Hello,

We inspect roofs, masts and power lines, and we need a folding frame for a four-rotor aircraft, with landing gear and a cover for the electronics. We fit our own motors, boards, battery and wiring. We expect to take 300 a year.

Opposite arm ends should be 900 mm apart. Our motor mounts clamp on a 28 mm round arm, and our propellers go up to 22 inches. The battery measures 160 x 100 x 80 mm, weighs up to 3 kg and is held by 20 mm straps. The boards have 30.5 and 45 mm hole squares and need 30 mm of height under the cover. The camera needs 180 mm of free height below the middle of the aircraft.

Folded, with its battery aboard, the frame must fit a case of 550 x 500 x 520 mm inside. It must also stand on its own gear, with everything else at least 40 mm off the ground. One person folds it without tools, and with no more than 15 N from any finger. An arm with its 350 g motor must not drop when released.

Each arm end sees 75 N upward in flight and 60 N downward in a hard landing. Under full thrust it should move no more than 2 mm. A hard landing also puts 390 N on whatever carries the battery, and 415 N on each of the two foremost points of the gear. The frame lives outdoors, in sun and wet grass. It should weigh 1.8 kg. A damaged arm or leg must be replaceable with hand tools.

We are aiming at a works cost below 900 euros, with at most 5,000 euros of tooling.

We understand that you have machining, sheet metal, welding, tube work, printing and small-run plastics in house, and suppliers for castings, extrusions, mouldings, rubber, springs, hardening and finishing, but nobody who works carbon fibre.

Regards

# The design

**What thrust and landings ask for**

Thrust is the load that lasts: up to 75 N at each arm end for the whole flight. The 60 N downward comes only with a bad landing. A joint that carries thrust on solid faces, and leaves only the downward load to its lock, is therefore worth having.

On the ground the hard case is nose-down. With a skid resting on two legs 186 mm apart, 415 N at its tip, 117 mm ahead of the front leg, becomes 415 × 303/186 = 676 N on that leg. The rear leg is pulled with 261 N.

**Which way the arms fold**

Upward, the arm ends would stand more than 700 mm above the floor, and the case is 520 high. Level, alongside the body, each arm would end 255 mm past the centre. That makes 510 mm over all, which the case would take, but the two arms of a side would collide unless they lay at different heights. Loose plug-in arms would need a connector in every motor lead.

The arms fold downward. The pivot lies 114 mm from the centre and 10 mm below the arm's axis, so 336 mm of arm hangs under it. The arm axes stand 396 mm above the floor, which leaves the folded ends 50 mm up. They pass the battery tray with about 6 mm to spare.

**A joint that thrust closes**

Because the pivot is low, thrust presses the top of the arm socket against the front face of its hinge base. The moment is 75 N × 336 mm = 25 N·m. At the pad's mid-height, 21.5 mm above the pivot, that is about 1.2 kN. The pivot is a hardened 5 mm pin in double shear.

The downward load makes 20 N·m and pulls the lock, 34 mm above the pivot, with about 600 N. I considered a threaded sleeve over the joint, but it has to be turned by hand on threads that collect grit. An over-centre hook needs adjusting as it wears. Instead a thumb lever on the socket carries a 4 mm catch pin that drops behind a tooth on the base. The tooth's land is a 7° wedge where the pin rests, so the spring takes up play. Higher up the land overhangs, so load can't lift the pin out. The tooth sees 75 N per millimetre of line contact, so it is a separate piece of hardened stainless steel in the aluminium base.

The lever spring gives 24 N, 7.5 mm behind the lever's pin. At the tail, 39 mm out, that is 4.6 N to start and about 9 N to free the arm, before friction.

A released arm with its motor weighs on the pivot with 0.35 × 9.81 × 0.336 = 1.15 N·m, plus 0.13 for the tube. Two O-rings, squeezed 0.4 mm between socket and fork, should brake it with about 1 N·m, which is an estimate to be tested. It falls short of the 1.28 N·m, so the arm would still drop. The rings need more squeeze, for about 1.6 N·m even when wet, or must give way to another brake if that takes over 30% of their cord. Dry they grip harder, and may brake with 3.7 N·m at most. The latch's ramp adds 0.9, from about 25 N at 35 mm, so lifting the arm's end until it latches takes (3.7 + 1.28 + 0.9)/0.336 = 17.5 N, shared by two fingers.

**Arms and body**

The arm is 28 x 1 mm tube in 7075 aluminium. Over the 293 mm outside its socket it bends 1.1 mm at 75 N, with 40 MPa at the root. It is bonded into the socket over 37 mm and cross-pinned.

Two 2 mm plates of 7075, 35 mm apart, hold the four hinge bases between them. Slotted 3 mm pins locate each base and the screws clamp it. The plates' narrow side strips bend between the front and rear legs in a nose-down landing. I estimate 320 MPa there, still to be tested, which 6061 at 276 MPa would not bear.

**Legs, skids and battery**

A battery on top of the cover would reach 533 mm, too high for the case. It goes on a tray between the legs, with the tray's top at 209 mm.

The skids are 20 x 0.8 mm tube, 420 mm long. At the hole for the leg's screw, 120.5 mm from the tip, the moment is 50 N·m and the stress about 305 MPa. 7075 yields at about 500. The hole is on top, so the side that a landing stretches stays whole.

The struts are the same tube. If the loaded leg got no help from its neighbour or the tray, its root would see 676 N × 141 mm on a section modulus of 223 mm³, or 428 MPa. That also asks for 7075.

The tray is 4 mm plate, pocketed from below to a 1 mm skin on ribs. Across the middle it has two thirds of the metal of a plain 2 mm sheet and twice its stiffness. With 390 N over the battery's 100 mm width, on a 298 mm span, it reaches about 315 MPa.

**Processes at 300 a year**

The tooling limit settles the cover. An injection mould of this size would take more than the whole budget, so the shell is formed from ASA sheet over one simple tool, then routed and drilled. ASA stands sunlight. Forming asks for walls that lean 3° and rounded edges.

The same limit rules out dies for the metal parts. Plates and tray are routed, tubes are sawn and drilled, and the joints, brackets and collars are milled from stock. Leg sockets, skid joints and pivots start on a lathe. The latch teeth and pivots are hardened.

Dowels, spring pins, spacers, O-rings, rivet nuts, grommets and screws are catalogue parts. The lever springs are coiled to order.

**Leads**

Motor leads run through a 22 mm way in the hinge base, over the pivot and into the arm. Lying 10 to 20 mm above the pivot's axis, they need 16 to 31 mm of slack to fold. Both plates have windows, a grommet and both board patterns.

**Assembly and repair**

Bases, brackets and spacers go on the bottom plate, then the top plate closes the box. Each skid is built up with its two legs and screwed under the brackets while the epoxy is soft, so the legs settle without strain. Tray, arms and levers follow. The shell drops over everything last, since its openings run down to the rim.

With the shell off, a skid and its legs come away by six screws: four from above through slots in the top plate, and two under the tray. An arm is unlatched and comes off with its lever once its pivot is drawn.

**Check against the brief**

- Arm ends 900 mm apart, 28 mm seats: met. Neighbouring ends are 636 mm apart, and a 22 inch propeller is 559 mm.
- Case: met, 478 x 420 x 453 mm folded.
- Folded arm ends: met, 50 mm up, as long as no motor or mount reaches more than 10 mm past its arm's end.
- Camera height: met, 203 mm under the tray's screws.
- Battery, straps and boards: met. The tray's middle is 164 x 140 mm, the slots are 22 mm long, and about 33 mm is free above the top plate.
- Folding without tools: met. Press of 15 N: about 9 N on the lever before friction, and at most 8.8 N from each of two fingers that lift an arm; to be tested.
- Arm must not drop: missed, at an estimated 1 N·m of braking against 1.28; the stronger brake is to be tested.
- 2 mm at the arm end: the tube gives 1.1 mm; the joint's share is to be tested.
- Arm loads, 75 and 60 N: the tube has ample margin, at 40 MPa against about 500. The bending of the pivot, which is threaded hollow at both ends, and of the fork's cheeks isn't worked out yet; to be proved by a load test after that.
- Landing loads, 390 and 415 N: not shown until the leg screws and collar pins are sized; to be tested.
- Sun and wet grass: ASA, anodised aluminium and stainless joint pins serve this. Bare hinge bases would corrode beside their steel pins, so they are anodised too. Plain zinc wouldn't last long in wet grass, so the screws that aren't stainless are plated with zinc-nickel, and the spring pins are coated with zinc flake; to be tested.
- Repair with hand tools: met with spares that are already bonded, either a complete arm or a skid with its two legs.
- Mass of 1.8 kg: missed, at an estimated 2.0 kg. Carbon would save about 140 g of the arm tubes' 315 g, but a rivet nut would crack a carbon skid, and the struts are too highly stressed for it. Is 2.0 kg acceptable, or should we buy such arm tubes ready cut and drilled, at a higher price, for about 1.9 kg?
- Cost and tooling: not costed, so neither limit is shown to be kept. Stock material, a single forming tool and catalogue fasteners serve them; the many milled pieces work against them.

The weakest spot is the root of each leg, where two M4 screws stand only 10 mm apart against 676 N × 159 mm = 107 N·m. The tray also ties the legs together through small collar pins, a load I haven't sized. Both must be worked out, and then go first into the drop test. No latch holds the folded arms, only friction and their own weight.

None of the following is in the model below yet, and all four points hold up its release:

1. Find the squeeze on one joint with an anodised base, letting go of an arm with its motor and lifting it again, dry and wet.
2. Settle the weight with the buyer.
3. Work out the pivot and the fork's cheeks, the leg screws and the collar pins, and strengthen any that fall short.
4. Cost the frame and its tooling.

design.py (build123d, millimetres) builds the pieces and their assembly, and ends with product, the parts list, where each made piece names the folder of its shop programs. Its other words: bodies: what moves as one, the first standing still; joins: how the copies of a body hold; joints: a tree, each at 0 in the pose drawn; after: joints that move first; holds_by: the pair that keeps a setting, or hand, or load; stops: copies that meet at the end of a range; springs: their two ends; order: each copy with the way it comes from, and how far; show: about six seconds of the product at work; set: formed after fitting; carries: the load of its use; yearly: how many are made in a year; spec: the ratings, loads, sizes and flows of such a product; tools: tool points with their payload. Part 1 of 2:

FILE: design.py
"""Folding quadcopter frame: four latched tube arms on a plate body, a formed shell, twin-strut skids and a battery tray."""
import functools
import math

from build123d import *


# ---- Frame
DIAGONAL = 900
ARM_Z = 396  # arm axes above the floor; heights in the body count from here
ARM_ANGLES = (45, 135, 225, 315)
CORNERS = ((1, 1), (-1, 1), (-1, -1), (1, -1))
BUTT_R = 107  # centre to the front face of each hinge base
ARM_D, LEG_D = 28, 20  # the arm's end takes a 28 mm clamp-on motor mount
ARM_WALL, LEG_WALL = 1, 0.8
BOND_PLAY = 0.15  # a tube in its socket, filled with epoxy
BORE_PLAY = 0.3  # a bonded spigot in a tube's raw bore
LEAD_IN, PIN_CHAMFER, TUBE_CHAMFER = 0.5, 0.3, 0.3
PIN_PLAY, PIN_PRESS = 0.03, 0.02  # where a pin runs in a reamed hole, and where it is pressed in
M25_CLEAR, M3_CLEAR, M4_CLEAR = 2.7, 3.2, 4.3
SPRING_PIN_D, PLATE_PIN_L = 3, 8  # slotted spring pins, ISO 8752, locate every fixed joint
CSK_D = 6.72  # countersink for ISO 10642 M3

PLATE_T = 2
FLOOR_Z, DECK_Z = -16, 19  # the faces between the plates, a 35 mm spacer apart
PLATE_SIDE, PLATE_FACE, PLATE_NOSE, PLATE_NOSE_HALF, PLATE_CORNER = 101.5, 106.5, 118, 42, 4
BOARD_SQUARES = (30.5, 45)  # standard M3 patterns of flight controllers and distribution boards
CABLE_HOLE = 16  # takes a 16 mm panel grommet
NOSE_WINDOW = ((15, 30), (41, 56), (41, 92), (25, 108))
BOTTOM_WINDOW = ((30, 15), (49, 34), (62, 34), (62, 9), (86, 9))
TOP_WINDOW = ((30, 15), (53, 38), (68, 38), (68, 16), (92, 16))
DRIVER_WAY = 8  # the leg screws come out through the top plate
SPACER_AT = (33, 109)
SPACER_AF, SPACER_THREAD = 5.5, 10  # a stock M3 spacer

# ---- Shell
SHELL_WALL, SHELL_DRAFT = 1.6, 3  # upright walls lean so that they leave the forming tool
SHELL_SIDE, SHELL_FACE, NOSE_Y, NOSE_HALF = 106, 111.5, 123.5, 47.5  # at the rim
RIM_Z, NOSE_Z, CROWN_Z = -19, 23, 57
DOME_ACROSS, DOME_ALONG = 280, 390  # radii of the crown
CORNER_R, BROW_R, EDGE_R = 6, 25, 4
SCOOP_TIP, SCOOP_FULL, SCOOP_HALF = (54, 53), 80, 10.5  # tip: out and up
SCOOP_EDGE_R = (1.7, 0.2)  # outside, inside
NOTCH_R, NOTCH_TOP, NOTCH_FLOOR = 90, 41, 32
WINDOW_HALF, WINDOW_Z = 22.5, 29
SLOT_R, SLOT_HALF, SLOT_CORNER, SLOT_L = 102, 5.5, 6.5, 14  # the lever's slot opens at 45 degrees
WINDOW_DEEP = 6  # to each side of the wall
SHELL_SCREW_Y, SHELL_SCREW_Z = 27, -5

# ---- Shell bracket: its foot backs a leg socket, and its post takes the leg's moment up to the top plate
BRACKET_SCREW_X = 98  # the post's axis, from which the sizes along x count
BRACKET_W, BRACKET_FOOT, BRACKET_BACK, BRACKET_ROOT = 11, (28, 7), 3, 2.2
BRACKET_THREAD, BRACKET_PIN_X, LEG_SCREW_X = 8, (-25, 0), (-19, -9)

# ---- Folding joint: x runs out along the arm from the base's front face, z up from the arm's axis
PIVOT, PIVOT_D, PIVOT_SUNK = (7, -10), 5, 1.5
PIVOT_THREAD = 8
FOLD = 90
BASE_L, BASE_W, FORK_W = 24, 35, 43
CHEEK_L, CHEEK_TOP, CHEEK_LEAD = 14, 7, 0.8
BASE_WALL, BASE_GAP = 6, (-10, 13)
BASE_SCREW_X, BASE_SCREW_Y, BASE_PIN = (-20, -10), 12.5, (-15, 8.5)  # the pins take the arm's moment into the plates
CABLE_WAY_D, CABLE_WAY_Z = 22, 1
SIDE_PLAY = 0.2
# An O-ring in each flank of the socket rubs on the fork. Together they brake the fold with about 1 N m,
# so that an arm with its motor sinks gently and stays folded
RING_BORE, RING_CORD, RING_SQUEEZE, RING_SEAT_D = 8, 2, 0.4, 11.8
SOCKET_D, SOCKET_L, TUBE_AT, KNUCKLE_R = 34, 50, 13, 7
BUTT_PAD_Z, BUTT_RELIEF = 7, 0.3  # above this height the socket butts on the base, and carries the thrust
BLEND_R = 5.5
LUG_X, LUG_W, LUG_ROOT, SOCKET_FLAT = (22, 39.5), 11, 3.2, 16
ARM_DOWEL, ARM_DOWEL_L = (27, 0), 32  # leads pass above and below it
ARM_L = DIAGONAL / 2 - BUTT_R - TUBE_AT

# ---- Latch: a spring drives the lever's catch pin down behind the seat's tooth
LEVER_PIN, LEVER_SWING = (27, 25.5), 25
CATCH = (8, 24)
LATCH_PIN_D, LATCH_PIN_L = 4, 20  # hardened dowels, ISO 8734
LEVER_W, LINK_W, LINK_R = 16, 19, 4
LEVER_CHIN, LEVER_HEEL, LEVER_HUMP, LEVER_DIP, LEVER_TIP = (7, 19), (-1, 27), (5, 36), (22, 33), (66, 34.2)
LEVER_BELLY, LEVER_HIP = 21, (36.5, 23)
HUMP_R, DIP_R = 30, 60
WEB_Z, TAIL_X, TIP_T = 30.5, 41, 2
CHANNEL_W = LUG_W + SIDE_PLAY
LUG_TOP = WEB_Z - 0.4
# The tooth's land is a wedge where the pin rests, so the spring takes up all play: 0.2 either way, with nothing to adjust.
# It curves to square 3.7 further up and overhangs above that, so a load on the arm can't lift the pin over the crown
WEDGE, LAND_R, LAND_RISE, TAKE_UP = 7, 50, 4.2, 1.7
SEAT_CROWN, SEAT_RAMP, SEAT_ROOT, SEAT_NOSE = 1, 31, 2.2, 0.4  # the ramp, off upright, lifts the pin as the arm swings up
SEAT_W, SEAT_T = 8, 3
SEAT_SCREW_X, SEAT_PIN_X = (-20, -9), -14.5  # the pin takes the pull
SEAT_SLOT_W = SEAT_W + 0.3
SEAT_TOP = CATCH[1] - LATCH_PIN_D / 2 - TAKE_UP
SEAT_Z = SEAT_TOP - SEAT_T
# The spring presses with 24 N as fitted: the tail starts to move at 4.5 N, and frees the arm at 9 N after 15 mm
WIRE_D, SPRING_D, SPRING_COILS, SPRING_FREE = 1, 7, 8, 20.5  # ends closed and ground
SPRING_X, SPRING_FLOOR, SPRING_POCKET, SPRING_CUP = 34.5, 15.5, 8, (8.5, 0.8)  # the pocket leaves the spring room to bend with the lever
SPRING_L = WEB_Z + SPRING_CUP[1] - SPRING_FLOOR
SIGHT_D, SIGHT_Z = 4, 22  # the spring shows bright through this hole, and is greased through it

# ---- Landing gear: lengths along a strut count from the skid's axis
TRACK, SKID_L, FOOT_Y = 458, 420, 93
SPLAY, RAKE = 21.5, 9.5
LEG_SOCKET_D, LEG_SOCKET_L = 24, 46
LEG_THREAD = 8.3
STRUT_AT, STRUT_L = 14, 374
FOOT_PIN_AT, LEG_DOWEL_AT, COLLAR_PIN_UP = 26, 370, 4.5  # three holes from one jig clock the foot, socket and collar
JOINT_HORN, JOINT_TOP, JOINT_POCKET = 4, 32, (16, 16)
NUT_INBOARD, JOINT_SEAT, JOINT_SPOT = 3.5, 14.5, 8  # the skid's screw stands square to it, inside the strut
NUT_D, NUT_HEAD, NUT_BULGE, NUT_L = 6, (9, 0.8), (8, 1.2), 8  # a flat-head M4 rivet nut, as set
COLLAR_AT, COLLAR_D, COLLAR_L, COLLAR_BLEND = 207, 24, 26, 3.2
COLLAR_PLAY, COLLAR_PIN_L, SLIT, SAW_D = 0.1, 22, 1, 40
EAR_W, EAR_H, EAR_REACH, EAR_SCREW = 10, 9, 19.5, 16
ARM_LUG_W, ARM_LUG_REACH, ARM_LUG_Z, TRAY_SEAT_Y = 10, 29, (9, 20), 42

TRAY_TOP, TRAY_T, TRAY_SKIN = 209, 4, 1
TRAY_Z = TRAY_TOP - TRAY_T
TRAY_QUARTER = ((140, 18), (145, 28), (155, 28), (155, 38), (130, 38), (70, 64), (70, 82))
TRAY_CORNER = 4
TRAY_BAY = ((132, 16.5), (122, 16.5), (122, 35), (90, 49))  # a quarter of the room within the outer ribs
TRAY_RIB, TRAY_CROSS, POCKET_R = 5, (41, 3), 4.2  # the ribs' width; the cross ribs' place and width
TRAY_WING = (196, 30)  # beyond the outer ribs only the skin is left
TRAY_SCREW, TRAY_HOLE = (149, 33), 3.6
STRAP_X, STRAP_Y, STRAP_SLOT = (11, 72, 89), 34, (22, 2.5)  # for 20 mm battery straps


def sin(degrees):
    return math.sin(math.radians(degrees))


def cos(degrees):
    return math.cos(math.radians(degrees))


def tan(degrees):
    return math.tan(math.radians(degrees))


LEAN = math.degrees(math.acos(cos(SPLAY) * cos(RAKE)))  # a strut's angle from upright
LEG_L = (ARM_Z + FLOOR_Z - PLATE_T - LEG_D / 2) / cos(LEAN)
FORK_GAP = SOCKET_D + SIDE_PLAY
RING_DEEP = RING_CORD - RING_SQUEEZE - SIDE_PLAY / 2
LOW = (Align.CENTER, Align.CENTER, Align.MIN)
HIGH = (Align.CENTER, Align.CENTER, Align.MAX)


def four_ways(quarter):
    """An outline that is symmetric about both axes, from its first quarter."""
    half = [*quarter, *[(-x, y) for x, y in reversed(quarter)]]
    return [*half, *[(-x, -y) for x, y in half]]


def corners_near(sketch, *points):
    return [sketch.vertices().sort_by_distance((*point, 0))[0] for point in points]


def across(x, z, y=0):
    """A plane that looks along +y, at a place in the side view."""
    return Plane((x, y, z), x_dir=(1, 0, 0), z_dir=(0, 1, 0))


def flanks(x, z, width):
    """The two sides of something that wide, at a place in the side view, each looking outward."""
    return across(x, z, width / 2), across(x, z, -width / 2).reverse()


# ---- Places

def joint_plane(angle):
    return Plane((BUTT_R * cos(angle), BUTT_R * sin(angle), ARM_Z), x_dir=(cos(angle), sin(angle), 0), z_dir=(0, 0, 1))


def strut_plane(sx, sy):
    """At a strut's foot: z up the strut, y toward the other strut of that side."""
    up = Vector(-sx * cos(RAKE) * sin(SPLAY), -sy * sin(RAKE), cos(RAKE) * cos(SPLAY))
    return Plane((sx * TRACK / 2, sy * FOOT_Y, LEG_D / 2), x_dir=Vector(0, -sy, 0).cross(up), z_dir=up)


def shell_wall(inset):
    """On the +x wall of the shell, or so far inside it, at the height of its screws."""
    x = SHELL_SIDE - (SHELL_SCREW_Z - RIM_Z) * tan(SHELL_DRAFT)
    return Plane((x, 0, SHELL_SCREW_Z), x_dir=(0, 1, 0), z_dir=(cos(SHELL_DRAFT), 0, sin(SHELL_DRAFT))).offset(-inset)


def level_on_strut(length, *at):
    """A level plane through a point of the frame, as a piece so far up the first strut sees it."""
    return Plane(strut_plane(1, 1).offset(length).location.inverse() * Pos(*at))


MITRE = level_on_strut(LEG_L, BRACKET_SCREW_X, SHELL_SCREW_Y, ARM_Z + FLOOR_Z - PLATE_T)  # a leg socket's top face
TRAY_SEAT = level_on_strut(COLLAR_AT, *TRAY_SCREW, TRAY_TOP)
SKID_AXIS = Plane((0, 0, 0), x_dir=(1, 0, 0), z_dir=(0, cos(RAKE), sin(RAKE)))  # as a strut's foot sees it
NUT_AXIS = Plane(SKID_AXIS.z_dir * NUT_INBOARD, x_dir=(1, 0, 0), z_dir=(0, -sin(RAKE), cos(RAKE)))
BRACKET_FACE = Plane(Pos(-BRACKET_SCREW_X, 0, 0) * shell_wall(SHELL_WALL).location)


def on_bases(points):
    return [tuple(joint_plane(angle).from_local_coords(at))[:2] for angle in ARM_ANGLES for at in points]


def on_brackets(*xs):
    return [(sx * (BRACKET_SCREW_X + x), sy * SHELL_SCREW_Y) for sx, sy in CORNERS for x in xs]


BASE_HOLES = [(x, side * BASE_SCREW_Y) for x in BASE_SCREW_X for side in (1, -1)]
BASE_PINS = [(BASE_PIN[0], side * BASE_PIN[1]) for side in (1, -1)]
SPACERS = [(sx * SPACER_AT[0], sy * SPACER_AT[1]) for sx, sy in CORNERS]
BOTTOM_HOLES = on_bases(BASE_HOLES) + SPACERS
TOP_HOLES = BOTTOM_HOLES + on_brackets(0)
TOP_PINS = on_bases(BASE_PINS)
BOTTOM_PINS = TOP_PINS + on_brackets(*BRACKET_PIN_X)
LEG_SCREWS = [(x, 0) for x in LEG_SCREW_X]
LEG_HOLES = on_brackets(*LEG_SCREW_X)
BOARD_HOLES = [(sx * square / 2, sy * square / 2) for square in BOARD_SQUARES for sx, sy in CORNERS]
TRAY_HOLES = [(sx * TRAY_SCREW[0], sy * TRAY_SCREW[1]) for sx, sy in CORNERS]
STRAP_SLOTS = [(sx * x, sy * STRAP_Y) for x in STRAP_X for sx, sy in CORNERS]


# ---- Body

def scoop(inset):
    """The hollow above one lever, along +x."""
    half, (tip_x, tip_z) = SCOOP_HALF + inset, SCOOP_TIP
    end, top = SHELL_FACE + 10, CROWN_Z + 10
    with BuildPart() as hollow:
        with BuildSketch(Plane.XY.offset(NOTCH_FLOOR - SHELL_WALL)) as plan:
            Polygon((tip_x - 10, 0), (SCOOP_FULL, -SCOOP_HALF), (end, -SCOOP_HALF), (end, SCOOP_HALF), (SCOOP_FULL, SCOOP_HALF), align=None)
            fillet(corners_near(plan, (SCOOP_FULL, half), (SCOOP_FULL, -half)), 30)
            fillet(corners_near(plan, (0, 0)), 2)
            if inset:
                offset(amount=inset)
        extrude(amount=top - NOTCH_FLOOR, taper=-SHELL_DRAFT)
        with BuildSketch(Plane.XZ) as side:
            rise = (tip_z - NOTCH_TOP) / (NOTCH_R - tip_x)
            Polygon((tip_x - 20, tip_z + 20 * rise), (NOTCH_R, NOTCH_TOP), (NOTCH_R + 1, NOTCH_FLOOR),
                    (end, NOTCH_FLOOR), (end, top), (tip_x - 20, top), align=None)
            fillet(corners_near(side, (NOTCH_R, NOTCH_TOP)), 3)
            fillet(corners_near(side, (NOTCH_R, NOTCH_FLOOR)), 2)
            if inset:
                offset(amount=inset)
        extrude(amount=2 * half, both=True, mode=Mode.INTERSECT)
    return hollow.part


@functools.cache
def shell_body(inset, skirt=0):
    """The shell's outside as a solid, or the room that lies so far inside it; skirt carries it on below the rim."""
    side, nose, half = SHELL_SIDE - inset, NOSE_Y - inset, NOSE_HALF - inset
    diagonal = (SHELL_FACE - inset) * math.sqrt(2)
    hollow = scoop(inset)
    with BuildPart() as body:
        rim = Plane.XY.offset(RIM_Z)
        with BuildSketch(rim.offset(-skirt)):
            Polygon(*four_ways([(side, diagonal - side), (half, diagonal - half), (half, nose)]), align=None)
        extrude(amount=CROWN_Z - RIM_Z + skirt + 3)
        draft(body.faces().filter_by(Axis.Z, reverse=True), rim, SHELL_DRAFT)
        uprights = lambda: [e for e in body.edges() if e.bounding_box().size.Z > CROWN_Z]
        fillet([e for e in uprights() if abs(e.center().X) < NOSE_HALF and abs(e.center().Y) < nose - CORNER_R], CORNER_R + inset)
        fillet([e for e in uprights() if abs(e.center().X) > side - CORNER_R or abs(e.center().Y) > nose - CORNER_R / 2], CORNER_R - inset)
        # crown
        with BuildSketch(Plane.XY.offset(CROWN_Z - DOME_ALONG)):
            with Locations((0, DOME_ALONG - DOME_ACROSS)):
                Circle(DOME_ACROSS - inset)
            Rectangle(2 * NOSE_Y, DOME_ALONG + 1, align=(Align.CENTER, Align.MIN), mode=Mode.INTERSECT)
        revolve(axis=Axis((0, 0, CROWN_Z - DOME_ALONG), (1, 0, 0)), revolution_arc=180, mode=Mode.INTERSECT)
        # sloping noses
        brow = NOSE_Y - (NOSE_Z - RIM_Z) * tan(SHELL_DRAFT) - inset * math.sqrt(2)
        for way in (1, -1):
            split(bisect_by=Plane((0, way * brow, NOSE_Z), z_dir=(0, way, 1)), keep=Keep.BOTTOM)
        crown = body.faces().filter_by(GeomType.REVOLUTION)[0]
        fillet([e for e in crown.edges() if abs(e.center().X) < 1], BROW_R - inset)
        top_edges = [e for f in body.faces() if f.normal_at().Z > 0.5 for e in f.edges()]
        fillet([e for e in top_edges if top_edges.count(e) == 1], EDGE_R - inset)
        with PolarLocations(0, len(ARM_ANGLES), ARM_ANGLES[0]):
            add(hollow, mode=Mode.SUBTRACT)
        crown = body.faces().filter_by(GeomType.REVOLUTION)[0]
        off_arm = lambda at: abs(abs(at.X) - abs(at.Y)) / math.sqrt(2)
        fillet([e for e in crown.edges() if SCOOP_HALF / 2 < off_arm(e @ 0.5) < SCOOP_HALF + EDGE_R], SCOOP_EDGE_R[inset > 0])
    return body.part


def lever_slot():
    with BuildSketch() as slot:
        flank = [(SLOT_R, SLOT_HALF), (SLOT_R + SLOT_L, SLOT_HALF + SLOT_L)]
        Polygon(*[(x, -y) for x, y in flank], *reversed(flank), align=None)
        fillet(slot.vertices().group_by(Axis.X)[0], SLOT_CORNER)
    return slot.sketch


def make_shell():
    outside, room, slot = shell_body(0), shell_body(SHELL_WALL), lever_slot()
    with BuildPart() as shell:
        add(outside)
        add(room, mode=Mode.SUBTRACT)
        # a window for each hinge, and above it a slot for the lever
        with BuildSketch(Plane.XY.offset(RIM_Z)):
            with PolarLocations(SHELL_FACE, len(ARM_ANGLES), ARM_ANGLES[0]):
                Rectangle(2 * WINDOW_DEEP, 2 * WINDOW_HALF)
        extrude(amount=WINDOW_Z - RIM_Z, mode=Mode.SUBTRACT)
        with BuildSketch(Plane.XY.offset(RIM_Z)):
            with PolarLocations(0, len(ARM_ANGLES), ARM_ANGLES[0]):
                add(slot)
        extrude(amount=NOTCH_TOP - RIM_Z, mode=Mode.SUBTRACT)
        with Locations(*[Rot(0, 0, turn) * shell_wall(0).location for turn in (0, 180)]):
            with Locations((SHELL_SCREW_Y, 0), (-SHELL_SCREW_Y, 0)):
                Hole(M25_CLEAR / 2, 2 * SHELL_WALL)
    return shell.part


def plate_outline(side_window):
    diagonal = PLATE_FACE * math.sqrt(2)
    quarter = [(PLATE_SIDE, diagonal - PLATE_SIDE), (PLATE_NOSE_HALF, diagonal - PLATE_NOSE_HALF), (PLATE_NOSE_HALF, PLATE_NOSE)]
    with BuildSketch() as outline:
        Polygon(*four_ways(quarter), align=None)
        for turn in (0, 180):
            Polygon(*NOSE_WINDOW, *[(-x, y) for x, y in reversed(NOSE_WINDOW)], align=None, rotation=turn, mode=Mode.SUBTRACT)
            Polygon(*[(x, -y) for x, y in side_window], *reversed(side_window), align=None, rotation=turn, mode=Mode.SUBTRACT)
        fillet(outline.vertices(), PLATE_CORNER)
        Circle(CABLE_HOLE / 2, mode=Mode.SUBTRACT)
    return outline.sketch


def make_bottom_plate():
    with BuildPart() as plate:
        extrude(plate_outline(BOTTOM_WINDOW), PLATE_T)
        with Locations(*BOTTOM_HOLES, *BOARD_HOLES):
            Hole(M3_CLEAR / 2)
        with Locations(*LEG_HOLES):
            Hole(M4_CLEAR / 2)
        with Locations(*BOTTOM_PINS):
            Hole(SPRING_PIN_D / 2)
    return plate.part


def make_top_plate():
    with BuildPart() as plate:
        extrude(plate_outline(TOP_WINDOW), PLATE_T)
        # a notch round each latch seat
        with BuildSketch():
            with PolarLocations(BUTT_R - BASE_L - 2, len(ARM_ANGLES), ARM_ANGLES[0]):
                RectangleRounded(2 * BASE_L, SEAT_W + 1, 2, align=(Align.MIN, Align.CENTER))
            with Locations(*on_brackets(sum(LEG_SCREW_X) / 2)):
                SlotCenterToCenter(LEG_SCREW_X[1] - LEG_SCREW_X[0], DRIVER_WAY)
        extrude(amount=PLATE_T, mode=Mode.SUBTRACT)
        with Locations(*TOP_HOLES, *BOARD_HOLES):
            Hole(M3_CLEAR / 2)
        with Locations(*TOP_PINS):
            Hole(SPRING_PIN_D / 2)
    return plate.part


def bracket_profile():
    """Foot and post, in the side view; the post's face leans with the shell's wall."""
    toe, instep = -BRACKET_FOOT[0], FLOOR_Z + BRACKET_FOOT[1]
    face = [(BRACKET_FACE.origin.X - (z - BRACKET_FACE.origin.Z) * tan(SHELL_DRAFT), z) for z in (FLOOR_Z, DECK_Z)]
    with BuildSketch() as side:
        Polygon((toe, FLOOR_Z), *face, (-BRACKET_BACK, DECK_Z), (-BRACKET_BACK, instep), (toe, instep), align=None)
        fillet(corners_near(side, (-BRACKET_BACK, instep)), BRACKET_ROOT)
    return side.sketch


def make_shell_bracket():
    with BuildPart() as bracket:
        extrude(Plane.XZ * bracket_profile(), BRACKET_W / 2, both=True)
        with Locations(BRACKET_FACE):
            Hole(2.5 / 2, BRACKET_W)
        with Locations(*LEG_SCREWS):
            Hole(M4_CLEAR / 2)
        with Locations(*[(x, 0, FLOOR_Z) for x in BRACKET_PIN_X]):
            Hole(SPRING_PIN_D / 2, BRACKET_FOOT[1])
        with Locations((0, 0, DECK_Z)):
            Hole(3 / 2, BRACKET_THREAD)
            Hole(2.5 / 2, BRACKET_THREAD + 2)
    return bracket.part


# ---- Folding joint

def base_section():
    """The hinge base, seen from the arm's tip."""
    shoulder = CHEEK_TOP + (FORK_W - BASE_W) / 2
    with BuildSketch() as end_view:
        half = [(FORK_W / 2, FLOOR_Z), (FORK_W / 2, CHEEK_TOP), (BASE_W / 2, shoulder), (BASE_W / 2, DECK_Z)]
        Polygon(*half, *[(-y, z) for y, z in reversed(half)], align=None)
        fillet(corners_near(end_view, *[(side * BASE_W / 2, shoulder) for side in (1, -1)]), BLEND_R)
    return end_view.sketch


def make_hinge_base():
    with BuildPart() as base:
        extrude(Plane.YZ * base_section(), BASE_L, dir=(-1, 0, 0))
        # cheeks
        with BuildSketch(Plane.YZ):
            with Locations((0, FLOOR_Z)):
                Rectangle(FORK_W, CHEEK_TOP - FLOOR_Z, align=(Align.CENTER, Align.MIN))
                Rectangle(FORK_GAP, CHEEK_TOP - FLOOR_Z, align=(Align.CENTER, Align.MIN), mode=Mode.SUBTRACT)
        extrude(amount=CHEEK_L)
        chamfer(base.edges().filter_by(Axis.Z).group_by(Axis.X)[-1].sort_by(Axis.Y)[1:3], CHEEK_LEAD)
        # open from behind, with the cable way through the wall that is left
        with Locations((-BASE_WALL, 0, BASE_GAP[0])):
            Box(BASE_L, FORK_W, BASE_GAP[1] - BASE_GAP[0], align=(Align.MAX, Align.CENTER, Align.MIN), mode=Mode.SUBTRACT)
        with Locations(Plane.YZ):
            with Locations((0, CABLE_WAY_Z)):
                CounterSinkHole(CABLE_WAY_D / 2, CABLE_WAY_D / 2 + LEAD_IN, BASE_WALL, 90)
        # slot for the latch seat
        with Locations((0, 0, SEAT_Z)):
            Box(BASE_L, SEAT_SLOT_W, SEAT_T, align=(Align.MAX, Align.CENTER, Align.MIN), mode=Mode.SUBTRACT)
        with Locations(*BASE_HOLES):
            Hole(3 / 2)
        with Locations(*[(x, 0, DECK_Z) for x in SEAT_SCREW_X]):
            Hole(3 / 2, DECK_Z - BASE_GAP[1])
        with Locations((SEAT_PIN_X, 0, DECK_Z)):
            Hole(SPRING_PIN_D / 2, DECK_Z - BASE_GAP[1])
        with Locations(*BASE_PINS):
            Hole(SPRING_PIN_D / 2)
        with Locations(*flanks(*PIVOT, FORK_W)):
            CounterSinkHole(PIVOT_D / 2, CSK_D / 2, FORK_W / 2, 90)
    return base.part


def heading(degrees):
    return Vector(cos(degrees), sin(degrees))


def seat_profile():
    """Bar, land, crown and ramp, in the side view."""
    square = math.degrees(math.atan2(LEVER_PIN[1] - CATCH[1], LEVER_PIN[0] - CATCH[0]))
    at_rest = square - WEDGE
    at_top = at_rest - math.degrees(LAND_RISE / LAND_R)
    centre = Vector(*CATCH) + heading(at_rest) * (LATCH_PIN_D / 2 + LAND_R)
    root = Vector(centre.X - math.sqrt(LAND_R ** 2 - (SEAT_TOP - centre.Y) ** 2), SEAT_TOP)
    top = centre - heading(at_top) * LAND_R
    brow = top + (heading(at_top) + heading(SEAT_RAMP)) * SEAT_CROWN
    nose = (brow.X + (brow.Y - SEAT_Z) * tan(SEAT_RAMP), SEAT_Z)
    with BuildSketch() as side:
        with BuildLine():
            RadiusArc(root, top, LAND_R)
            RadiusArc(top, brow, SEAT_CROWN)
            Polyline(brow, nose, (-BASE_L, SEAT_Z), (-BASE_L, SEAT_TOP), root)
        make_face()
        fillet(corners_near(side, (root.X, root.Y)), SEAT_ROOT)
        fillet(corners_near(side, nose, (-BASE_L, SEAT_TOP)), SEAT_NOSE)
    return side.sketch


def make_latch_seat():
    with BuildPart() as seat:
        extrude(Plane.XZ * seat_profile(), SEAT_W / 2, both=True)
        with Locations(*[(x, 0, SEAT_TOP) for x in SEAT_SCREW_X]):
            Hole(M3_CLEAR / 2, SEAT_T)
        with Locations((SEAT_PIN_X, 0, SEAT_TOP)):
            Hole(SPRING_PIN_D / 2, SEAT_T)
    return seat.part


def make_arm_socket():
    r, seat, passage = SOCKET_D / 2, (ARM_D + BOND_PLAY) / 2, ARM_D / 2 - ARM_WALL
    with BuildPart() as socket:
        with BuildSketch(Plane.YZ):
            Circle(r)
        extrude(amount=SOCKET_L)
        with BuildSketch(Plane.YZ):
            Rectangle(SOCKET_D, r, align=(Align.CENTER, Align.MAX))
        extrude(amount=CHEEK_L)
        extrude(Plane.YZ * socket_section(), LUG_X[1], dir=(1, 0, 0))
        extrude(Plane.XZ * socket_relief(), r, both=True, mode=Mode.SUBTRACT)
        with Locations((0, 0, BUTT_PAD_Z)):
            Box(2 * BUTT_RELIEF, SOCKET_D, SOCKET_D, align=HIGH, mode=Mode.SUBTRACT)
        fillet(socket.edges().filter_by(Axis.Y).group_by(Axis.Z)[0].sort_by(Axis.X)[0], KNUCKLE_R)
        # bore, with a shoulder for the tube
        with Locations(Plane.YZ.offset(SOCKET_L)):
            CounterSinkHole(seat, seat + LEAD_IN, SOCKET_L - TUBE_AT, 90)
        with Locations(Plane.YZ.reverse()):
            CounterSinkHole(passage, passage + LEAD_IN, TUBE_AT, 90)
        with Locations(across(*ARM_DOWEL)):
            Hole(SPRING_PIN_D / 2)
        # pivot, with a seat for a friction ring at each end
        with Locations(*flanks(*PIVOT, SOCKET_D)):
            Hole(RING_SEAT_D / 2, RING_DEEP)
        with Locations(*flanks(*PIVOT, SOCKET_D - 2 * RING_DEEP)):
            CounterSinkHole(PIVOT_D / 2, PIVOT_D / 2 + PIN_CHAMFER, r, 90)
        # lug: lever pin, spring pocket and sight hole
        with Locations(*flanks(*LEVER_PIN, LUG_W)):
            CounterSinkHole((LATCH_PIN_D + PIN_PLAY) / 2, LATCH_PIN_D / 2 + PIN_CHAMFER, LUG_W, 90)
        with Locations((SPRING_X, 0, LUG_TOP)):
            Hole(SPRING_POCKET / 2, LUG_TOP - SPRING_FLOOR)
        with Locations(Plane((LUG_X[1], 0, SIGHT_Z), z_dir=(1, 0, 0))):
            Hole(SIGHT_D / 2, LUG_X[1] - SPRING_X)
    return socket.part


def socket_section():
    """Barrel and lug, seen from the arm's tip; the lug's chamfers lead the lever's channel on."""
    with BuildSketch() as end_view:
        Circle(SOCKET_D / 2)
        Rectangle(LUG_W, LUG_TOP, align=(Align.CENTER, Align.MIN))
        fillet(corners_near(end_view, *[(side * LUG_W / 2, SOCKET_D / 2) for side in (1, -1)]), BLEND_R)
        chamfer(end_view.vertices().group_by(Axis.Y)[-1], LEAD_IN)
    return end_view.sketch


def socket_relief():
    """What is cut off the lug in the side view: room for the latch seat, and the slope on which the lever stops."""
    top = LUG_TOP + 10
    reach = WEB_Z - LEVER_PIN[1]
    stop_x = lambda z: LEVER_PIN[0] + (reach - (z - LEVER_PIN[1]) * cos(LEVER_SWING)) / sin(LEVER_SWING)
    with BuildSketch() as relief:
        Polygon((-10, SOCKET_FLAT), (LUG_X[0], SOCKET_FLAT), (LUG_X[0], LUG_TOP), (stop_x(LUG_TOP), LUG_TOP),
                (stop_x(SIGHT_Z), SIGHT_Z), (stop_x(SIGHT_Z), top), (-10, top), align=None)
        fillet(corners_near(relief, (LUG_X[0], SOCKET_FLAT), (stop_x(LUG_TOP), LUG_TOP)), LUG_ROOT)
    return relief.sketch


def make_lever():
    heel_x, (tip_x, tip_z) = LEVER_HEEL[0], LEVER_TIP
    dip = [LEVER_DIP, (TAIL_X, LEVER_DIP[1])]
    throat, under_tip, belly = (LEVER_HIP[0], WEB_Z), (tip_x, tip_z - TIP_T), (LEVER_PIN[0] + 2, LEVER_BELLY)
    with BuildPart() as lever:
        with BuildSketch(Plane.XZ) as side:
            with BuildLine():
                Polyline((heel_x, LEVER_HUMP[1]), LEVER_HUMP, *dip, LEVER_TIP, under_tip, (TAIL_X, WEB_Z), throat,
                         LEVER_HIP, belly, LEVER_CHIN, LEVER_HEEL, close=True)
            make_face()
            fillet(corners_near(side, *dip), DIP_R)
            fillet(corners_near(side, LEVER_HUMP), HUMP_R)
            fillet(corners_near(side, throat), LUG_ROOT)
            fillet(corners_near(side, LEVER_HIP, LEVER_CHIN, LEVER_HEEL), LINK_R)
            fillet(corners_near(side, (heel_x, LEVER_HUMP[1])), 2)
            fillet(corners_near(side, LEVER_TIP, under_tip), 0.7)
        extrude(amount=LEVER_W / 2, both=True)
        # a raised link on each cheek, from pin to pin
        with BuildSketch(Plane.XZ):
            SlotCenterPoint((Vector(*CATCH) + Vector(*LEVER_PIN)) / 2, LEVER_PIN, 2 * LINK_R)
        extrude(amount=LINK_W / 2, both=True)
        with Locations((0, 0, WEB_Z)):
            Box(2 * TAIL_X, CHANNEL_W, WEB_Z, align=HIGH, mode=Mode.SUBTRACT)
        with Locations((SPRING_X, 0, WEB_Z)):
            Cylinder(SPRING_CUP[0] / 2, SPRING_CUP[1], align=LOW, mode=Mode.SUBTRACT)
        with Locations(*flanks(*LEVER_PIN, LINK_W), *flanks(*CATCH, LINK_W)):
            CounterSinkHole((LATCH_PIN_D - PIN_PRESS) / 2, LATCH_PIN_D / 2 + PIN_CHAMFER, LINK_W / 2, 90)
    return lever.part


PIVOT_L = FORK_W - 2 * PIVOT_SUNK


def make_main_pivot():
    with BuildPart() as pin:
        Cylinder((PIVOT_D - PIN_PLAY) / 2, PIVOT_L)
        chamfer(pin.edges().filter_by(GeomType.CIRCLE), PIN_CHAMFER)
        with Locations(Plane.XY.offset(PIVOT_L / 2), Plane.XY.reverse().offset(PIVOT_L / 2)):
            CounterSinkHole(3 / 2, CSK_D / 2 - PIVOT_SUNK, PIVOT_THREAD, 90)
            Hole(2.5 / 2, PIVOT_THREAD + 2)
    return pin.part


def make_lever_spring():
    with BuildPart() as spring:
        Cylinder(SPRING_D / 2, SPRING_L, align=LOW)
        Hole(SPRING_D / 2 - WIRE_D)
    return spring.part


ARM_TUBE_HOLES = [ARM_DOWEL[0] - TUBE_AT]
STRUT_HOLES = [at - STRUT_AT for at in (FOOT_PIN_AT, COLLAR_AT + COLLAR_PIN_UP, LEG_DOWEL_AT)]


def tube(d, wall, length, holes):
    """Stock tube along z. Its pins cross it along y, on the neutral axis of its main load."""
    with BuildPart() as cut:
        Cylinder(d / 2, length, align=LOW)
        Hole(d / 2 - wall)
        chamfer(cut.edges().filter_by(GeomType.CIRCLE).group_by(SortBy.RADIUS)[0], TUBE_CHAMFER)
        with Locations(*[across(0, z) for z in holes]):
            Hole(SPRING_PIN_D / 2)
    return cut.part


def make_arm_tube():
    return tube(ARM_D, ARM_WALL, ARM_L, ARM_TUBE_HOLES)


# ---- Landing gear

def make_strut():
    return tube(LEG_D, LEG_WALL, STRUT_L, STRUT_HOLES)


SKID_HOLES = [(0, side * (FOOT_Y - NUT_INBOARD), LEG_D / 2) for side in (1, -1)]


def make_skid():
    with BuildPart() as skid:
        with BuildSketch(Plane.XZ):
            Circle(LEG_D / 2)
            Circle(LEG_D / 2 - LEG_WALL, mode=Mode.SUBTRACT)
        extrude(amount=SKID_L / 2, both=True)
        chamfer(skid.edges().filter_by(GeomType.CIRCLE).group_by(SortBy.RADIUS)[0], TUBE_CHAMFER)
        # holed on top only: the side that a landing stretches stays whole
        with Locations(*SKID_HOLES):
            Hole(NUT_D / 2, LEG_D / 2)
    return skid.part


SPIGOT_D = LEG_D - 2 * LEG_WALL - BORE_PLAY
LEG_BORE_L = STRUT_AT + STRUT_L - (LEG_L - LEG_SOCKET_L)
NUT_RECESS = (NUT_HEAD[0] + 0.5, LEG_D / 2 + NUT_HEAD[1] + 0.2)  # across, and up from the skid's axis


def make_leg_socket():
    r, mouth, seat = LEG_SOCKET_D / 2, -LEG_SOCKET_L, (LEG_D + BOND_PLAY) / 2
    with BuildPart() as socket:
        with Locations((0, 0, mouth)):
            Cylinder(r, LEG_SOCKET_L + r, align=LOW)
        chamfer(socket.edges().sort_by(Axis.Z)[0], LEAD_IN)
        split(bisect_by=MITRE, keep=Keep.BOTTOM)
        with Locations(Plane.XY.offset(mouth).reverse()):
            CounterSinkHole(seat, seat + LEAD_IN, LEG_BORE_L, 90)
        # two screws in line under the bracket's foot
        with Locations(MITRE):
            with Locations(*LEG_SCREWS):
                Hole(4 / 2, LEG_THREAD)
                Hole(3.3 / 2, LEG_THREAD + 1.2)
        with Locations(across(0, LEG_DOWEL_AT - LEG_L)):
            Hole(SPRING_PIN_D / 2)
    return socket.part


def make_mirror_leg_socket():
    first = make_leg_socket()
    with BuildPart() as socket:
        mirror(first, Plane.YZ)
    return socket.part


def make_skid_joint():
    with BuildPart() as joint:
        with Locations((0, 0, JOINT_HORN)):
            Cylinder(LEG_D / 2, STRUT_AT - JOINT_HORN, align=LOW)
            Cylinder(SPIGOT_D / 2, JOINT_TOP - JOINT_HORN, align=LOW)
        chamfer(joint.edges().sort_by(Axis.Z)[-1], LEAD_IN)
        with Locations((0, 0, JOINT_TOP)):
            Hole(JOINT_POCKET[0] / 2, JOINT_POCKET[1])
        with Locations(SKID_AXIS):
            Cylinder(LEG_D / 2, 2 * LEG_D, mode=Mode.SUBTRACT)
        # the rivet nut's head pilots the saddle from below; the screw's head seats above
        with Locations(NUT_AXIS):
            Hole(M4_CLEAR / 2)
            Cylinder(NUT_RECESS[0] / 2, NUT_RECESS[1], align=LOW, mode=Mode.SUBTRACT)
            with Locations((0, 0, JOINT_SEAT)):
                Cylinder(JOINT_SPOT / 2, JOINT_POCKET[1], align=LOW, mode=Mode.SUBTRACT)
        with Locations(across(0, FOOT_PIN_AT)):
            Hole(SPRING_PIN_D / 2)
    return joint.part


def collar_section(ears, lug):
    """The collar's ring, with its clamp ears toward -y, its tray lug toward +y, or both."""
    with BuildSketch() as ring:
        Circle(COLLAR_D / 2)
        for wanted, way, width, reach in ((ears, -1, EAR_W, EAR_REACH), (lug, 1, ARM_LUG_W, ARM_LUG_REACH)):
            if wanted:
                with Locations((0, way * reach / 2)):
                    Rectangle(width, reach)
                fillet(corners_near(ring, *[(side * width / 2, way * COLLAR_D / 2) for side in (1, -1)]), COLLAR_BLEND)
                fillet(corners_near(ring, *[(side * width / 2, way * reach) for side in (1, -1)]), 0.8 if way < 0 else COLLAR_BLEND)
    return ring.sketch


def make_right_collar():
    with BuildPart() as collar:
        extrude(collar_section(False, False), COLLAR_L)
        extrude(Pos(0, 0, COLLAR_L - EAR_H) * collar_section(True, False), EAR_H)
        extrude(Pos(0, 0, ARM_LUG_Z[0]) * collar_section(False, True), ARM_LUG_Z[1] - ARM_LUG_Z[0])
        with Locations(Plane.XY.offset(COLLAR_L), Plane.XY.reverse()):
            CounterSinkHole((LEG_D + COLLAR_PLAY) / 2, (LEG_D + COLLAR_PLAY) / 2 + LEAD_IN, COLLAR_L, 90)
        with Locations(across(0, COLLAR_PIN_UP, COLLAR_D / 2)):
            Hole(SPRING_PIN_D / 2, COLLAR_D / 2)
        # a level seat under the lug, for the tray
        with Locations(TRAY_SEAT):
            Hole(3 / 2)
            with Locations((0, TRAY_SEAT_Y - TRAY_SCREW[1])):
                Box(COLLAR_D, COLLAR_D, COLLAR_L, align=(Align.CENTER, Align.MAX, Align.MAX), mode=Mode.SUBTRACT)
        # clamp: clearance in the outer ear, thread in the inner
        with Locations(Plane((-EAR_W / 2, -EAR_SCREW, COLLAR_L - EAR_H / 2), z_dir=(-1, 0, 0))):
            CounterBoreHole(3 / 2, M3_CLEAR / 2, EAR_W / 2, EAR_W)
        Box(SLIT, EAR_REACH, COLLAR_L, align=(Align.CENTER, Align.MAX, Align.MIN), mode=Mode.SUBTRACT)
    return collar.part


def make_left_collar():
    right = make_right_collar()
    with BuildPart() as collar:
        mirror(right, Plane.YZ)
    return collar.part


def tray_pockets():
    """Nine pockets between the ribs, and one over each wing."""
    (reach, inner_y), (cross_x, cross_w) = TRAY_BAY[0], TRAY_CROSS
    wing_y = TRAY_BAY[-1][1] + TRAY_RIB + TRAY_WING[1] / 2
    with BuildSketch() as pockets:
        Polygon(*four_ways(TRAY_BAY), align=None)
        with Locations((0, inner_y), (0, -inner_y)):
            Rectangle(2 * reach, TRAY_RIB, mode=Mode.SUBTRACT)
        with Locations((cross_x, 0), (-cross_x, 0)):
            Rectangle(cross_w, 2 * wing_y, mode=Mode.SUBTRACT)
        with Locations((0, wing_y), (0, -wing_y)):
            Rectangle(*TRAY_WING)
        fillet(pockets.vertices(), POCKET_R)
    return pockets.sketch


def make_tray():
    with BuildPart() as tray:
        with BuildSketch() as outline:
            Polygon(*four_ways(TRAY_QUARTER), align=None)
            fillet(outline.vertices(), TRAY_CORNER)
            with Locations(*STRAP_SLOTS):
                SlotOverall(*STRAP_SLOT, rotation=90, mode=Mode.SUBTRACT)
        extrude(amount=TRAY_T)
        extrude(tray_pockets(), TRAY_T - TRAY_SKIN, dir=(0, 0, 1), mode=Mode.SUBTRACT)
        with Locations(*TRAY_HOLES):
            Hole(TRAY_HOLE / 2)
    return tray.part


# ---- Standard parts

def screw(d, length, head, key, socket):
    """head: its outline from the bearing face up, as (radius, z); key and socket: the hexagon's size and depth."""
    top = head[-1][1]
    with BuildPart() as part:
        with BuildSketch(Plane.XZ):
            with BuildLine():
                Polyline((0, top), (0, -length), (0.38 * d, -length), (d / 2, -length + 0.12 * d), *head[:-1])
                if head[-1][0] < 0.6 * head[-2][0]:
                    RadiusArc(head[-2], head[-1], -d)
                else:
                    Line(head[-2], head[-1])
                Line(head[-1], (0, top))
            make_face()
        revolve()
        with BuildSketch(Plane.XY.offset(top)):
            RegularPolygon(key / 2, 6, major_radius=False)
        extrude(amount=-socket, mode=Mode.SUBTRACT)
    return part.part


def make_button_screw(d, length):
    head_d, head_h, key = {2.5: (4.7, 1.4, 1.5), 3: (5.7, 1.65, 2)}[d]
    return screw(d, length, [(d / 2, 0), (head_d / 2, 0), (head_d / 2, 0.15 * head_h), (0.6 * key, head_h)], key, 0.6 * head_h)


def make_cap_screw(d, length):
    head_d, key = {3: (5.5, 2.5), 4: (7, 3)}[d]
    return screw(d, length, [(d / 2, 0), (head_d / 2, 0), (head_d / 2, 0.9 * d), (0.45 * head_d, d)], key, 0.55 * d)


def make_countersunk_screw(length):
    return screw(3, length, [(3 / 2, (3 - CSK_D) / 2), (CSK_D / 2, 0)], 2, 1.3)


def make_dowel():
    with BuildPart() as dowel:
        Cylinder(LATCH_PIN_D / 2, LATCH_PIN_L)
        chamfer(dowel.edges().filter_by(GeomType.CIRCLE), LEAD_IN)
    return dowel.part


def make_spring_pin(length):
    """ISO 8752, as it sits in its hole; free, it is 3.3 to 3.5 across."""
    with BuildPart() as pin:
        Cylinder(SPRING_PIN_D / 2, length, align=HIGH)
        chamfer(pin.edges().filter_by(GeomType.CIRCLE), PIN_CHAMFER)
        Hole(SPRING_PIN_D / 2 - 0.6)
        Box(SPRING_PIN_D, 0.2, length, align=(Align.MIN, Align.CENTER, Align.MAX), mode=Mode.SUBTRACT)
    return pin.part


def make_friction_ring():
    with BuildPart() as ring:
        Torus((RING_BORE + RING_CORD) / 2, RING_CORD / 2)
    return ring.part


NUT_GRIP = LEG_D / 2 - math.sqrt((LEG_D / 2 - LEG_WALL) ** 2 - (NUT_BULGE[0] / 2) ** 2)  # the bulge meets the curved bore
NUT_THREAD_AT = NUT_GRIP + NUT_BULGE[1]


def make_rivet_nut():
    with BuildPart() as nut:
        Cylinder(NUT_HEAD[0] / 2, NUT_HEAD[1], align=LOW)
        Cylinder(NUT_D / 2, NUT_L, align=HIGH)
        with Locations((0, 0, -NUT_GRIP)):
            Cylinder(NUT_BULGE[0] / 2, NUT_BULGE[1], align=HIGH)
        with Locations((0, 0, NUT_HEAD[1])):
            CounterBoreHole(4 / 2, M4_CLEAR / 2, NUT_HEAD[1] + NUT_THREAD_AT)
    return nut.part


def make_spacer():
    with BuildPart() as spacer:
        with BuildSketch():
            RegularPolygon(SPACER_AF / 2, 6, major_radius=False)
        extrude(amount=DECK_Z - FLOOR_Z)
        with Locations(Plane.XY.offset(DECK_Z - FLOOR_Z), Plane.XY.reverse()):
            Hole(3 / 2, SPACER_THREAD)
    return spacer.part


def make_grommet():
    with BuildPart() as grommet:
        Cylinder(CABLE_HOLE / 2 + 2, PLATE_T + 4)
        Hole(CABLE_HOLE / 2 - 2)
        fillet(grommet.edges().filter_by(GeomType.CIRCLE), 1)
        with BuildSketch():
            Circle(CABLE_HOLE)
            Circle(CABLE_HOLE / 2, mode=Mode.SUBTRACT)
        extrude(amount=PLATE_T / 2, both=True, mode=Mode.SUBTRACT)
    return grommet.part


# ---- Assembly

BODY = Pos(0, 0, ARM_Z)
FLIP = Rot(180, 0, 0)
JOINTS = [joint_plane(angle).location for angle in ARM_ANGLES]
STRUTS = [strut_plane(*corner).location for corner in CORNERS]
BRACKETS = [BODY * Pos(sx * BRACKET_SCREW_X, sy * SHELL_SCREW_Y) * Rot(0, 0, 90 - 90 * sx) for sx, sy in CORNERS]
SHELL_SCREWS = [BODY * Pos(0, sy * SHELL_SCREW_Y) * Rot(0, 0, 90 - 90 * sx) * shell_wall(0).location for sx, sy in CORNERS]
COLLAR_SCREWS = [strut * Plane((-sx * sy * EAR_W / 2, -EAR_SCREW, COLLAR_AT + COLLAR_L - EAR_H / 2), z_dir=(-sx * sy, 0, 0)).location
                 for strut, (sx, sy) in zip(STRUTS, CORNERS)]


def along(x, z):
    return Plane((x, 0, z), x_dir=(0, 0, -1), z_dir=(1, 0, 0)).location

if __name__ == "__main__":
    base, seat, socket, lever, arm_tube = make_hinge_base(), make_latch_seat(), make_arm_socket(), make_lever(), make_arm_tube()
    pivot, ring, dowel, spring = make_main_pivot(), make_friction_ring(), make_dowel(), make_lever_spring()
    bracket, strut, skid, skid_joint = make_shell_bracket(), make_strut(), make_skid(), make_skid_joint()
    leg_socket, mirror_socket, right_collar, left_collar = make_leg_socket(), make_mirror_leg_socket(), make_right_collar(), make_left_collar()
    m3x8, m3x10_button, m25x6, flush_screw = make_button_screw(3, 8), make_button_screw(3, 10), make_button_screw(2.5, 6), make_countersunk_screw(8)
    seat_screw, m3x10, m4x16 = make_cap_screw(3, 8), make_cap_screw(3, 10), make_cap_screw(4, 16)
    spacer, grommet, rivet_nut = make_spacer(), make_grommet(), make_rivet_nut()
    short_pin, arm_dowel, leg_dowel, collar_pin, foot_pin = map(make_spring_pin, (PLATE_PIN_L, ARM_DOWEL_L, LEG_SOCKET_D, COLLAR_PIN_L, LEG_D))
    assembly = Compound(children=[
        BODY * Pos(0, 0, FLOOR_Z - PLATE_T) * make_bottom_plate(),  # Bottom plate-1
        BODY * Pos(0, 0, DECK_Z) * make_top_plate(),  # Top plate-1
        BODY * make_shell(),  # Shell-1
        *[BODY * Pos(0, 0, z) * grommet for z in (FLOOR_Z - PLATE_T / 2, DECK_Z + PLATE_T / 2)],  # Grommet
        *[place * bracket for place in BRACKETS],  # Shell bracket
        *[place * m25x6 for place in SHELL_SCREWS],  # Shell screw
        *[BODY * Pos(x, y, FLOOR_Z) * spacer for x, y in SPACERS],  # Spacer
        *[BODY * Pos(x, y, FLOOR_Z - PLATE_T) * FLIP * m3x8 for x, y in BOTTOM_HOLES],  # Bottom screw
        *[BODY * Pos(x, y, DECK_Z + PLATE_T) * m3x8 for x, y in TOP_HOLES],  # Top screw
        *[BODY * Pos(x, y, FLOOR_Z - PLATE_T) * FLIP * short_pin for x, y in BOTTOM_PINS],  # Bottom pin
        *[BODY * Pos(x, y, DECK_Z + PLATE_T) * short_pin for x, y in TOP_PINS],  # Top pin
        *[joint * base for joint in JOINTS],  # Hinge base
        *[joint * seat for joint in JOINTS],  # Latch seat
        *[joint * Pos(x, 0, SEAT_TOP) * seat_screw for joint in JOINTS for x in SEAT_SCREW_X],  # Seat screw
        *[joint * Pos(SEAT_PIN_X, 0, SEAT_TOP) * short_pin for joint in JOINTS],  # Seat pin
        *[joint * across(*PIVOT).location * pivot for joint in JOINTS],  # Main pivot
        *[joint * flank.location * flush_screw for joint in JOINTS for flank in flanks(*PIVOT, FORK_W)],  # Pivot screw
        *[joint * flank.location * ring for joint in JOINTS for flank in flanks(*PIVOT, FORK_GAP - RING_CORD + RING_SQUEEZE)],  # Friction ring
        *[joint * socket for joint in JOINTS],  # Arm socket
        *[joint * along(TUBE_AT, 0) * arm_tube for joint in JOINTS],  # Arm tube
        *[joint * across(*ARM_DOWEL, ARM_DOWEL_L / 2).location * arm_dowel for joint in JOINTS],  # Arm dowel
        *[joint * lever for joint in JOINTS],  # Lever
        *[joint * across(*LEVER_PIN).location * dowel for joint in JOINTS],  # Lever pin
        *[joint * across(*CATCH).location * dowel for joint in JOINTS],  # Catch pin
        *[joint * Pos(SPRING_X, 0, SPRING_FLOOR) * spring for joint in JOINTS],  # Lever spring
        *[foot * Pos(0, 0, LEG_L) * leg_socket for foot in STRUTS[0::2]],  # Leg socket
        *[foot * Pos(0, 0, LEG_L) * mirror_socket for foot in STRUTS[1::2]],  # Mirror leg socket
        *[BODY * Pos(x, y, FLOOR_Z + BRACKET_FOOT[1]) * m4x16 for x, y in LEG_HOLES],  # Leg screw
        *[foot * Pos(0, 0, STRUT_AT) * strut for foot in STRUTS],  # Strut
        *[foot * across(0, LEG_DOWEL_AT, LEG_SOCKET_D / 2).location * leg_dowel for foot in STRUTS],  # Strut dowel
        *[foot * across(0, COLLAR_AT + COLLAR_PIN_UP, COLLAR_D / 2).location * collar_pin for foot in STRUTS],  # Collar pin
        *[foot * across(0, FOOT_PIN_AT, LEG_D / 2).location * foot_pin for foot in STRUTS],  # Foot pin
        *[foot * skid_joint for foot in STRUTS],  # Skid joint
        *[foot * NUT_AXIS.offset(LEG_D / 2).location * rivet_nut for foot in STRUTS],  # Rivet nut
        *[foot * NUT_AXIS.offset(JOINT_SEAT).location * m4x16 for foot in STRUTS],  # Skid screw
        *[Pos(sx * TRACK / 2, 0, LEG_D / 2) * Rot(0, -sx * SPLAY, 0) * skid for sx in (1, -1)],  # Skid
        *[foot * Pos(0, 0, COLLAR_AT) * right_collar for foot in STRUTS[0::2]],  # Right collar
        *[foot * Pos(0, 0, COLLAR_AT) * left_collar for foot in STRUTS[1::2]],  # Left collar
        *[place * m3x10 for place in COLLAR_SCREWS],  # Collar screw
        Pos(0, 0, TRAY_Z) * make_tray(),  # Tray-1
        *[Pos(x, y, TRAY_Z) * FLIP * m3x10_button for x, y in TRAY_HOLES],  # Tray screw
    ])


# ---- Product

ARMS = range(1, len(ARM_ANGLES) + 1)
COLLARS = ("Right collar-1", "Left collar-1", "Right collar-2", "Left collar-2")
LEG_SOCKETS = ("Leg socket-1", "Mirror leg socket-1", "Leg socket-2", "Mirror leg socket-2")
SKIDS = {1: "Skid-1", -1: "Skid-2"}
UP, DOWN = (0, 0, 1), (0, 0, -1)
BLACK, DARK_STEEL, BRIGHT = "#262626 anodised", "#242424 zinc steel", "stainless steel"  # dark screws are plated with black zinc-nickel


def point(place, *at):
    return list((place * Pos(*at)).position)


def way(place, *direction):
    return list((place * Pos(*direction)).position - place.position)


def copies(name, count, first=1):
    return [f"{name}-{n}" for n in range(first, first + count)]


def pair(name, n):
    return copies(name, 2, 2 * n - 1)


def put(names, direction, travel):
    return {"put": [names] if isinstance(names, str) else names, "from": list(direction), "travel": travel}


def made(folder, material, finish):
    return {"folder": folder, "material": material, "finish": finish}


def bracket_pins(n):
    return pair("Bottom pin", len(ARMS) + n)


def corner_steps(n):
    """One hinge base with its latch seat, and one bracket, are pressed onto the bottom plate by their pins; one spacer is screwed on."""
    return [
        {"group": f"base {n}", "steps": [{"put": [f"Hinge base-{n}"]}, put(f"Latch seat-{n}", UP, 15), put(f"Seat pin-{n}", UP, 15),
                                         put(pair("Seat screw", n), UP, 15), put(pair("Bottom pin", n), DOWN, 15)]},
        put(f"@base {n}", UP, 20),
        put(copies("Bottom screw", len(BASE_HOLES), len(BASE_HOLES) * (n - 1) + 1), DOWN, 15),
        {"group": f"bracket {n}", "steps": [{"put": [f"Shell bracket-{n}"]}, put(bracket_pins(n), DOWN, 15)]},
        put(f"@bracket {n}", UP, 20),
        put(f"Spacer-{n}", UP, 20),
        put(f"Bottom screw-{len(BASE_HOLES) * len(ARMS) + n}", DOWN, 15),
    ]


def arm_steps(n):
    """One arm is bonded in its socket, pivoted in its fork, and then given its lever."""
    joint = JOINTS[n - 1]
    out, left, right = way(joint, 1, 0, 0), way(joint, 0, 1, 0), way(joint, 0, -1, 0)
    return [
        {"group": f"arm {n}", "steps": [{"put": [f"Arm socket-{n}"]}, put(f"Arm tube-{n}", out, 45), put(f"Arm dowel-{n}", left, 40),
                                        *[put(name, side, 10) for name, side in zip(pair("Friction ring", n), (left, right))]]},
        put(f"@arm {n}", out, 40),
        put(f"Main pivot-{n}", left, 45),
        *[put(name, side, 15) for name, side in zip(pair("Pivot screw", n), (left, right))],
        put(f"Lever spring-{n}", UP, 20),
        {"group": f"lever {n}", "steps": [{"put": [f"Lever-{n}"]}, put(f"Catch pin-{n}", left, 25)]},
        put(f"@lever {n}", UP, 25),
        put(f"Lever pin-{n}", right, 25),
    ]


def leg_steps(n):
    """One saddle is screwed to its skid; its strut takes a collar and a socket, and is bonded and pinned onto it."""
    foot = STRUTS[n - 1]
    up, square, inward = way(foot, *UP), way(foot, *NUT_AXIS.z_dir), way(foot, 0, 1, 0)
    return [
        put(f"Rivet nut-{n}", square, 15),
        put(f"Skid joint-{n}", square, 15),
        put(f"Skid screw-{n}", square, 35),
        {"group": f"leg {n}", "steps": [{"put": [f"Strut-{n}"]}, put(COLLARS[n - 1], up, 190), put(f"Collar pin-{n}", inward, 30),
                                        put(LEG_SOCKETS[n - 1], up, 40), put(f"Strut dowel-{n}", inward, 30)]},
        put(f"@leg {n}", up, 25),
        put(f"Foot pin-{n}", way(foot, 0, -1, 0), 25),
    ]


def gear_steps(sx):
    """One skid with its two legs is built aside, and screwed under the brackets' feet while its epoxy is still soft."""
    legs = [n for n in ARMS if CORNERS[n - 1][0] == sx]
    return [
        {"group": SKIDS[sx] + " gear", "steps": [{"put": [SKIDS[sx]]}, *[step for n in legs for step in leg_steps(n)]]},
        put(f"@{SKIDS[sx]} gear", DOWN, 20),
        put([name for n in legs for name in pair("Leg screw", n)], UP, 55),
    ]


def pinned(pins, *pieces):
    return [[pin, piece, "press"] for pin in pins for piece in pieces]


def corner_joins(n):
    strut, skid = f"Strut-{n}", SKIDS[CORNERS[n - 1][0]]
    return [
        *pinned(pair("Bottom pin", n), f"Hinge base-{n}", "Bottom plate-1"),
        *pinned(pair("Top pin", n), f"Hinge base-{n}", "Top plate-1"),
        *pinned(bracket_pins(n), f"Shell bracket-{n}", "Bottom plate-1"),
        *pinned([f"Seat pin-{n}"], f"Hinge base-{n}", f"Latch seat-{n}"),
        *pinned([f"Lever pin-{n}", f"Catch pin-{n}"], f"Lever-{n}"),
        *pinned(pair("Friction ring", n), f"Arm socket-{n}"),
        [f"Arm tube-{n}", f"Arm socket-{n}", "glue"], *pinned([f"Arm dowel-{n}"], f"Arm socket-{n}", f"Arm tube-{n}"),
        [strut, LEG_SOCKETS[n - 1], "glue"], *pinned([f"Strut dowel-{n}"], LEG_SOCKETS[n - 1], strut),
        [strut, COLLARS[n - 1], "clamp"], *pinned([f"Collar pin-{n}"], COLLARS[n - 1], strut),
        [f"Skid joint-{n}", strut, "glue"], *pinned([f"Foot pin-{n}"], f"Skid joint-{n}", strut),
        [f"Rivet nut-{n}", skid, "crimp"],
    ]


def thread(d, pitch, start, end):
    return {"male": False, "d": d, "pitch": pitch, "from": [0, 0, start], "to": [0, 0, end]}


def spring_pin(length):
    return {"bought": f"slotted spring pin ISO 8752, {SPRING_PIN_D} x {length:g}, zinc flake coated", "material": "spring steel", "finish": DARK_STEEL, "grams": round(0.034 * length, 2)}


def hardened_dowel(finish):
    return {"bought": f"hardened stainless dowel pin ISO 8734 C1, {LATCH_PIN_D} m6 x {LATCH_PIN_L}", "material": "stainless steel 420", "finish": finish, "grams": 1.9}


def hinge(name, on, moves, joint, at):
    return {"name": name, "type": "hinge", "on": on, "moves": moves, "at": point(joint, at[0], 0, at[1]), "axis": way(joint, 0, 1, 0)}


def all_arms(joint, angle):
    return {f"{joint} {n}": angle for n in ARMS}


ARM_TIP = point(JOINTS[0], DIAGONAL / 2 - BUTT_R, 0, 0)
PRESS_LEVERS = {"move": all_arms("latch", LEVER_SWING), "seconds": 0.5}
LET_GO = {"move": all_arms("latch", 0), "seconds": 0.5}

product = {
    "name": "Folding quadcopter frame, 900 mm",
    "yearly": 300,
    "pieces": {
        "Bottom plate": made("bottom_plate", "aluminium 7075-T6", "#2e2e2e anodised"),
        "Top plate": made("top_plate", "aluminium 7075-T6", "#2e2e2e anodised"),
        "Tray": made("tray", "aluminium 7075-T6", "#2e2e2e anodised"),
        "Shell": made("shell", "ASA", "white plastic"),
        "Shell bracket": made("shell_bracket", "aluminium 7075-T6", BLACK),
        "Hinge base": made("hinge_base", "aluminium 7075-T6", BLACK),
        "Latch seat": made("latch_seat", "stainless steel 420", BRIGHT),
        "Main pivot": made("main_pivot", "stainless steel 420", BRIGHT),
        "Arm socket": made("arm_socket", "aluminium 6061-T6", BLACK),
        "Arm tube": made("arm_tube", "aluminium 7075-T6", "#484848 anodised"),
        "Lever": made("lever", "aluminium 6061-T6", BLACK),
        "Lever spring": made("lever_spring", "stainless steel 304", BRIGHT),
        "Leg socket": made("leg_socket", "aluminium 6061-T6", BLACK),
        "Mirror leg socket": made("mirror_leg_socket", "aluminium 6061-T6", BLACK),
        "Strut": made("strut", "aluminium 7075-T6", BLACK),
        "Skid": made("skid", "aluminium 7075-T6", BLACK),
        "Skid joint": made("skid_joint", "aluminium 6061-T6", BLACK),
        "Right collar": made("right_collar", "aluminium 6061-T6", BLACK),
        "Left collar": made("left_collar", "aluminium 6061-T6", BLACK),
        "Spacer": {"bought": f"hexagon spacer M3 x {DECK_Z - FLOOR_Z}, female both ends", "material": "aluminium", "finish": BLACK, "grams": 2,
                   "threads": [thread(3, 0.5, 0, SPACER_THREAD), thread(3, 0.5, DECK_Z - FLOOR_Z, DECK_Z - FLOOR_Z - SPACER_THREAD)]},
        "Rivet nut": {"bought": "blind rivet nut M4, flat head, for a 6 mm hole", "material": "stainless steel", "finish": BRIGHT, "grams": 1.4,
                      "set": True, "threads": [thread(4, 0.7, -NUT_THREAD_AT, -NUT_L)]},
        "Friction ring": {"bought": f"ORING {RING_BORE}x{RING_CORD}", "material": "rubber EPDM", "finish": "black rubber"},  # 90 Shore A, fitted dry
        "Lever pin": hardened_dowel("blackened steel"),
        "Catch pin": hardened_dowel(BRIGHT),
        "Seat pin": spring_pin(PLATE_PIN_L),
        "Bottom pin": spring_pin(PLATE_PIN_L),
        "Top pin": spring_pin(PLATE_PIN_L),
        "Arm dowel": spring_pin(ARM_DOWEL_L),
        "Strut dowel": spring_pin(LEG_SOCKET_D),
        "Collar pin": spring_pin(COLLAR_PIN_L),
        "Foot pin": spring_pin(LEG_D),
        "Grommet": {"bought": "grommet for a 16 mm hole in a 2 mm panel", "material": "rubber EPDM", "finish": "black rubber", "grams": 1},
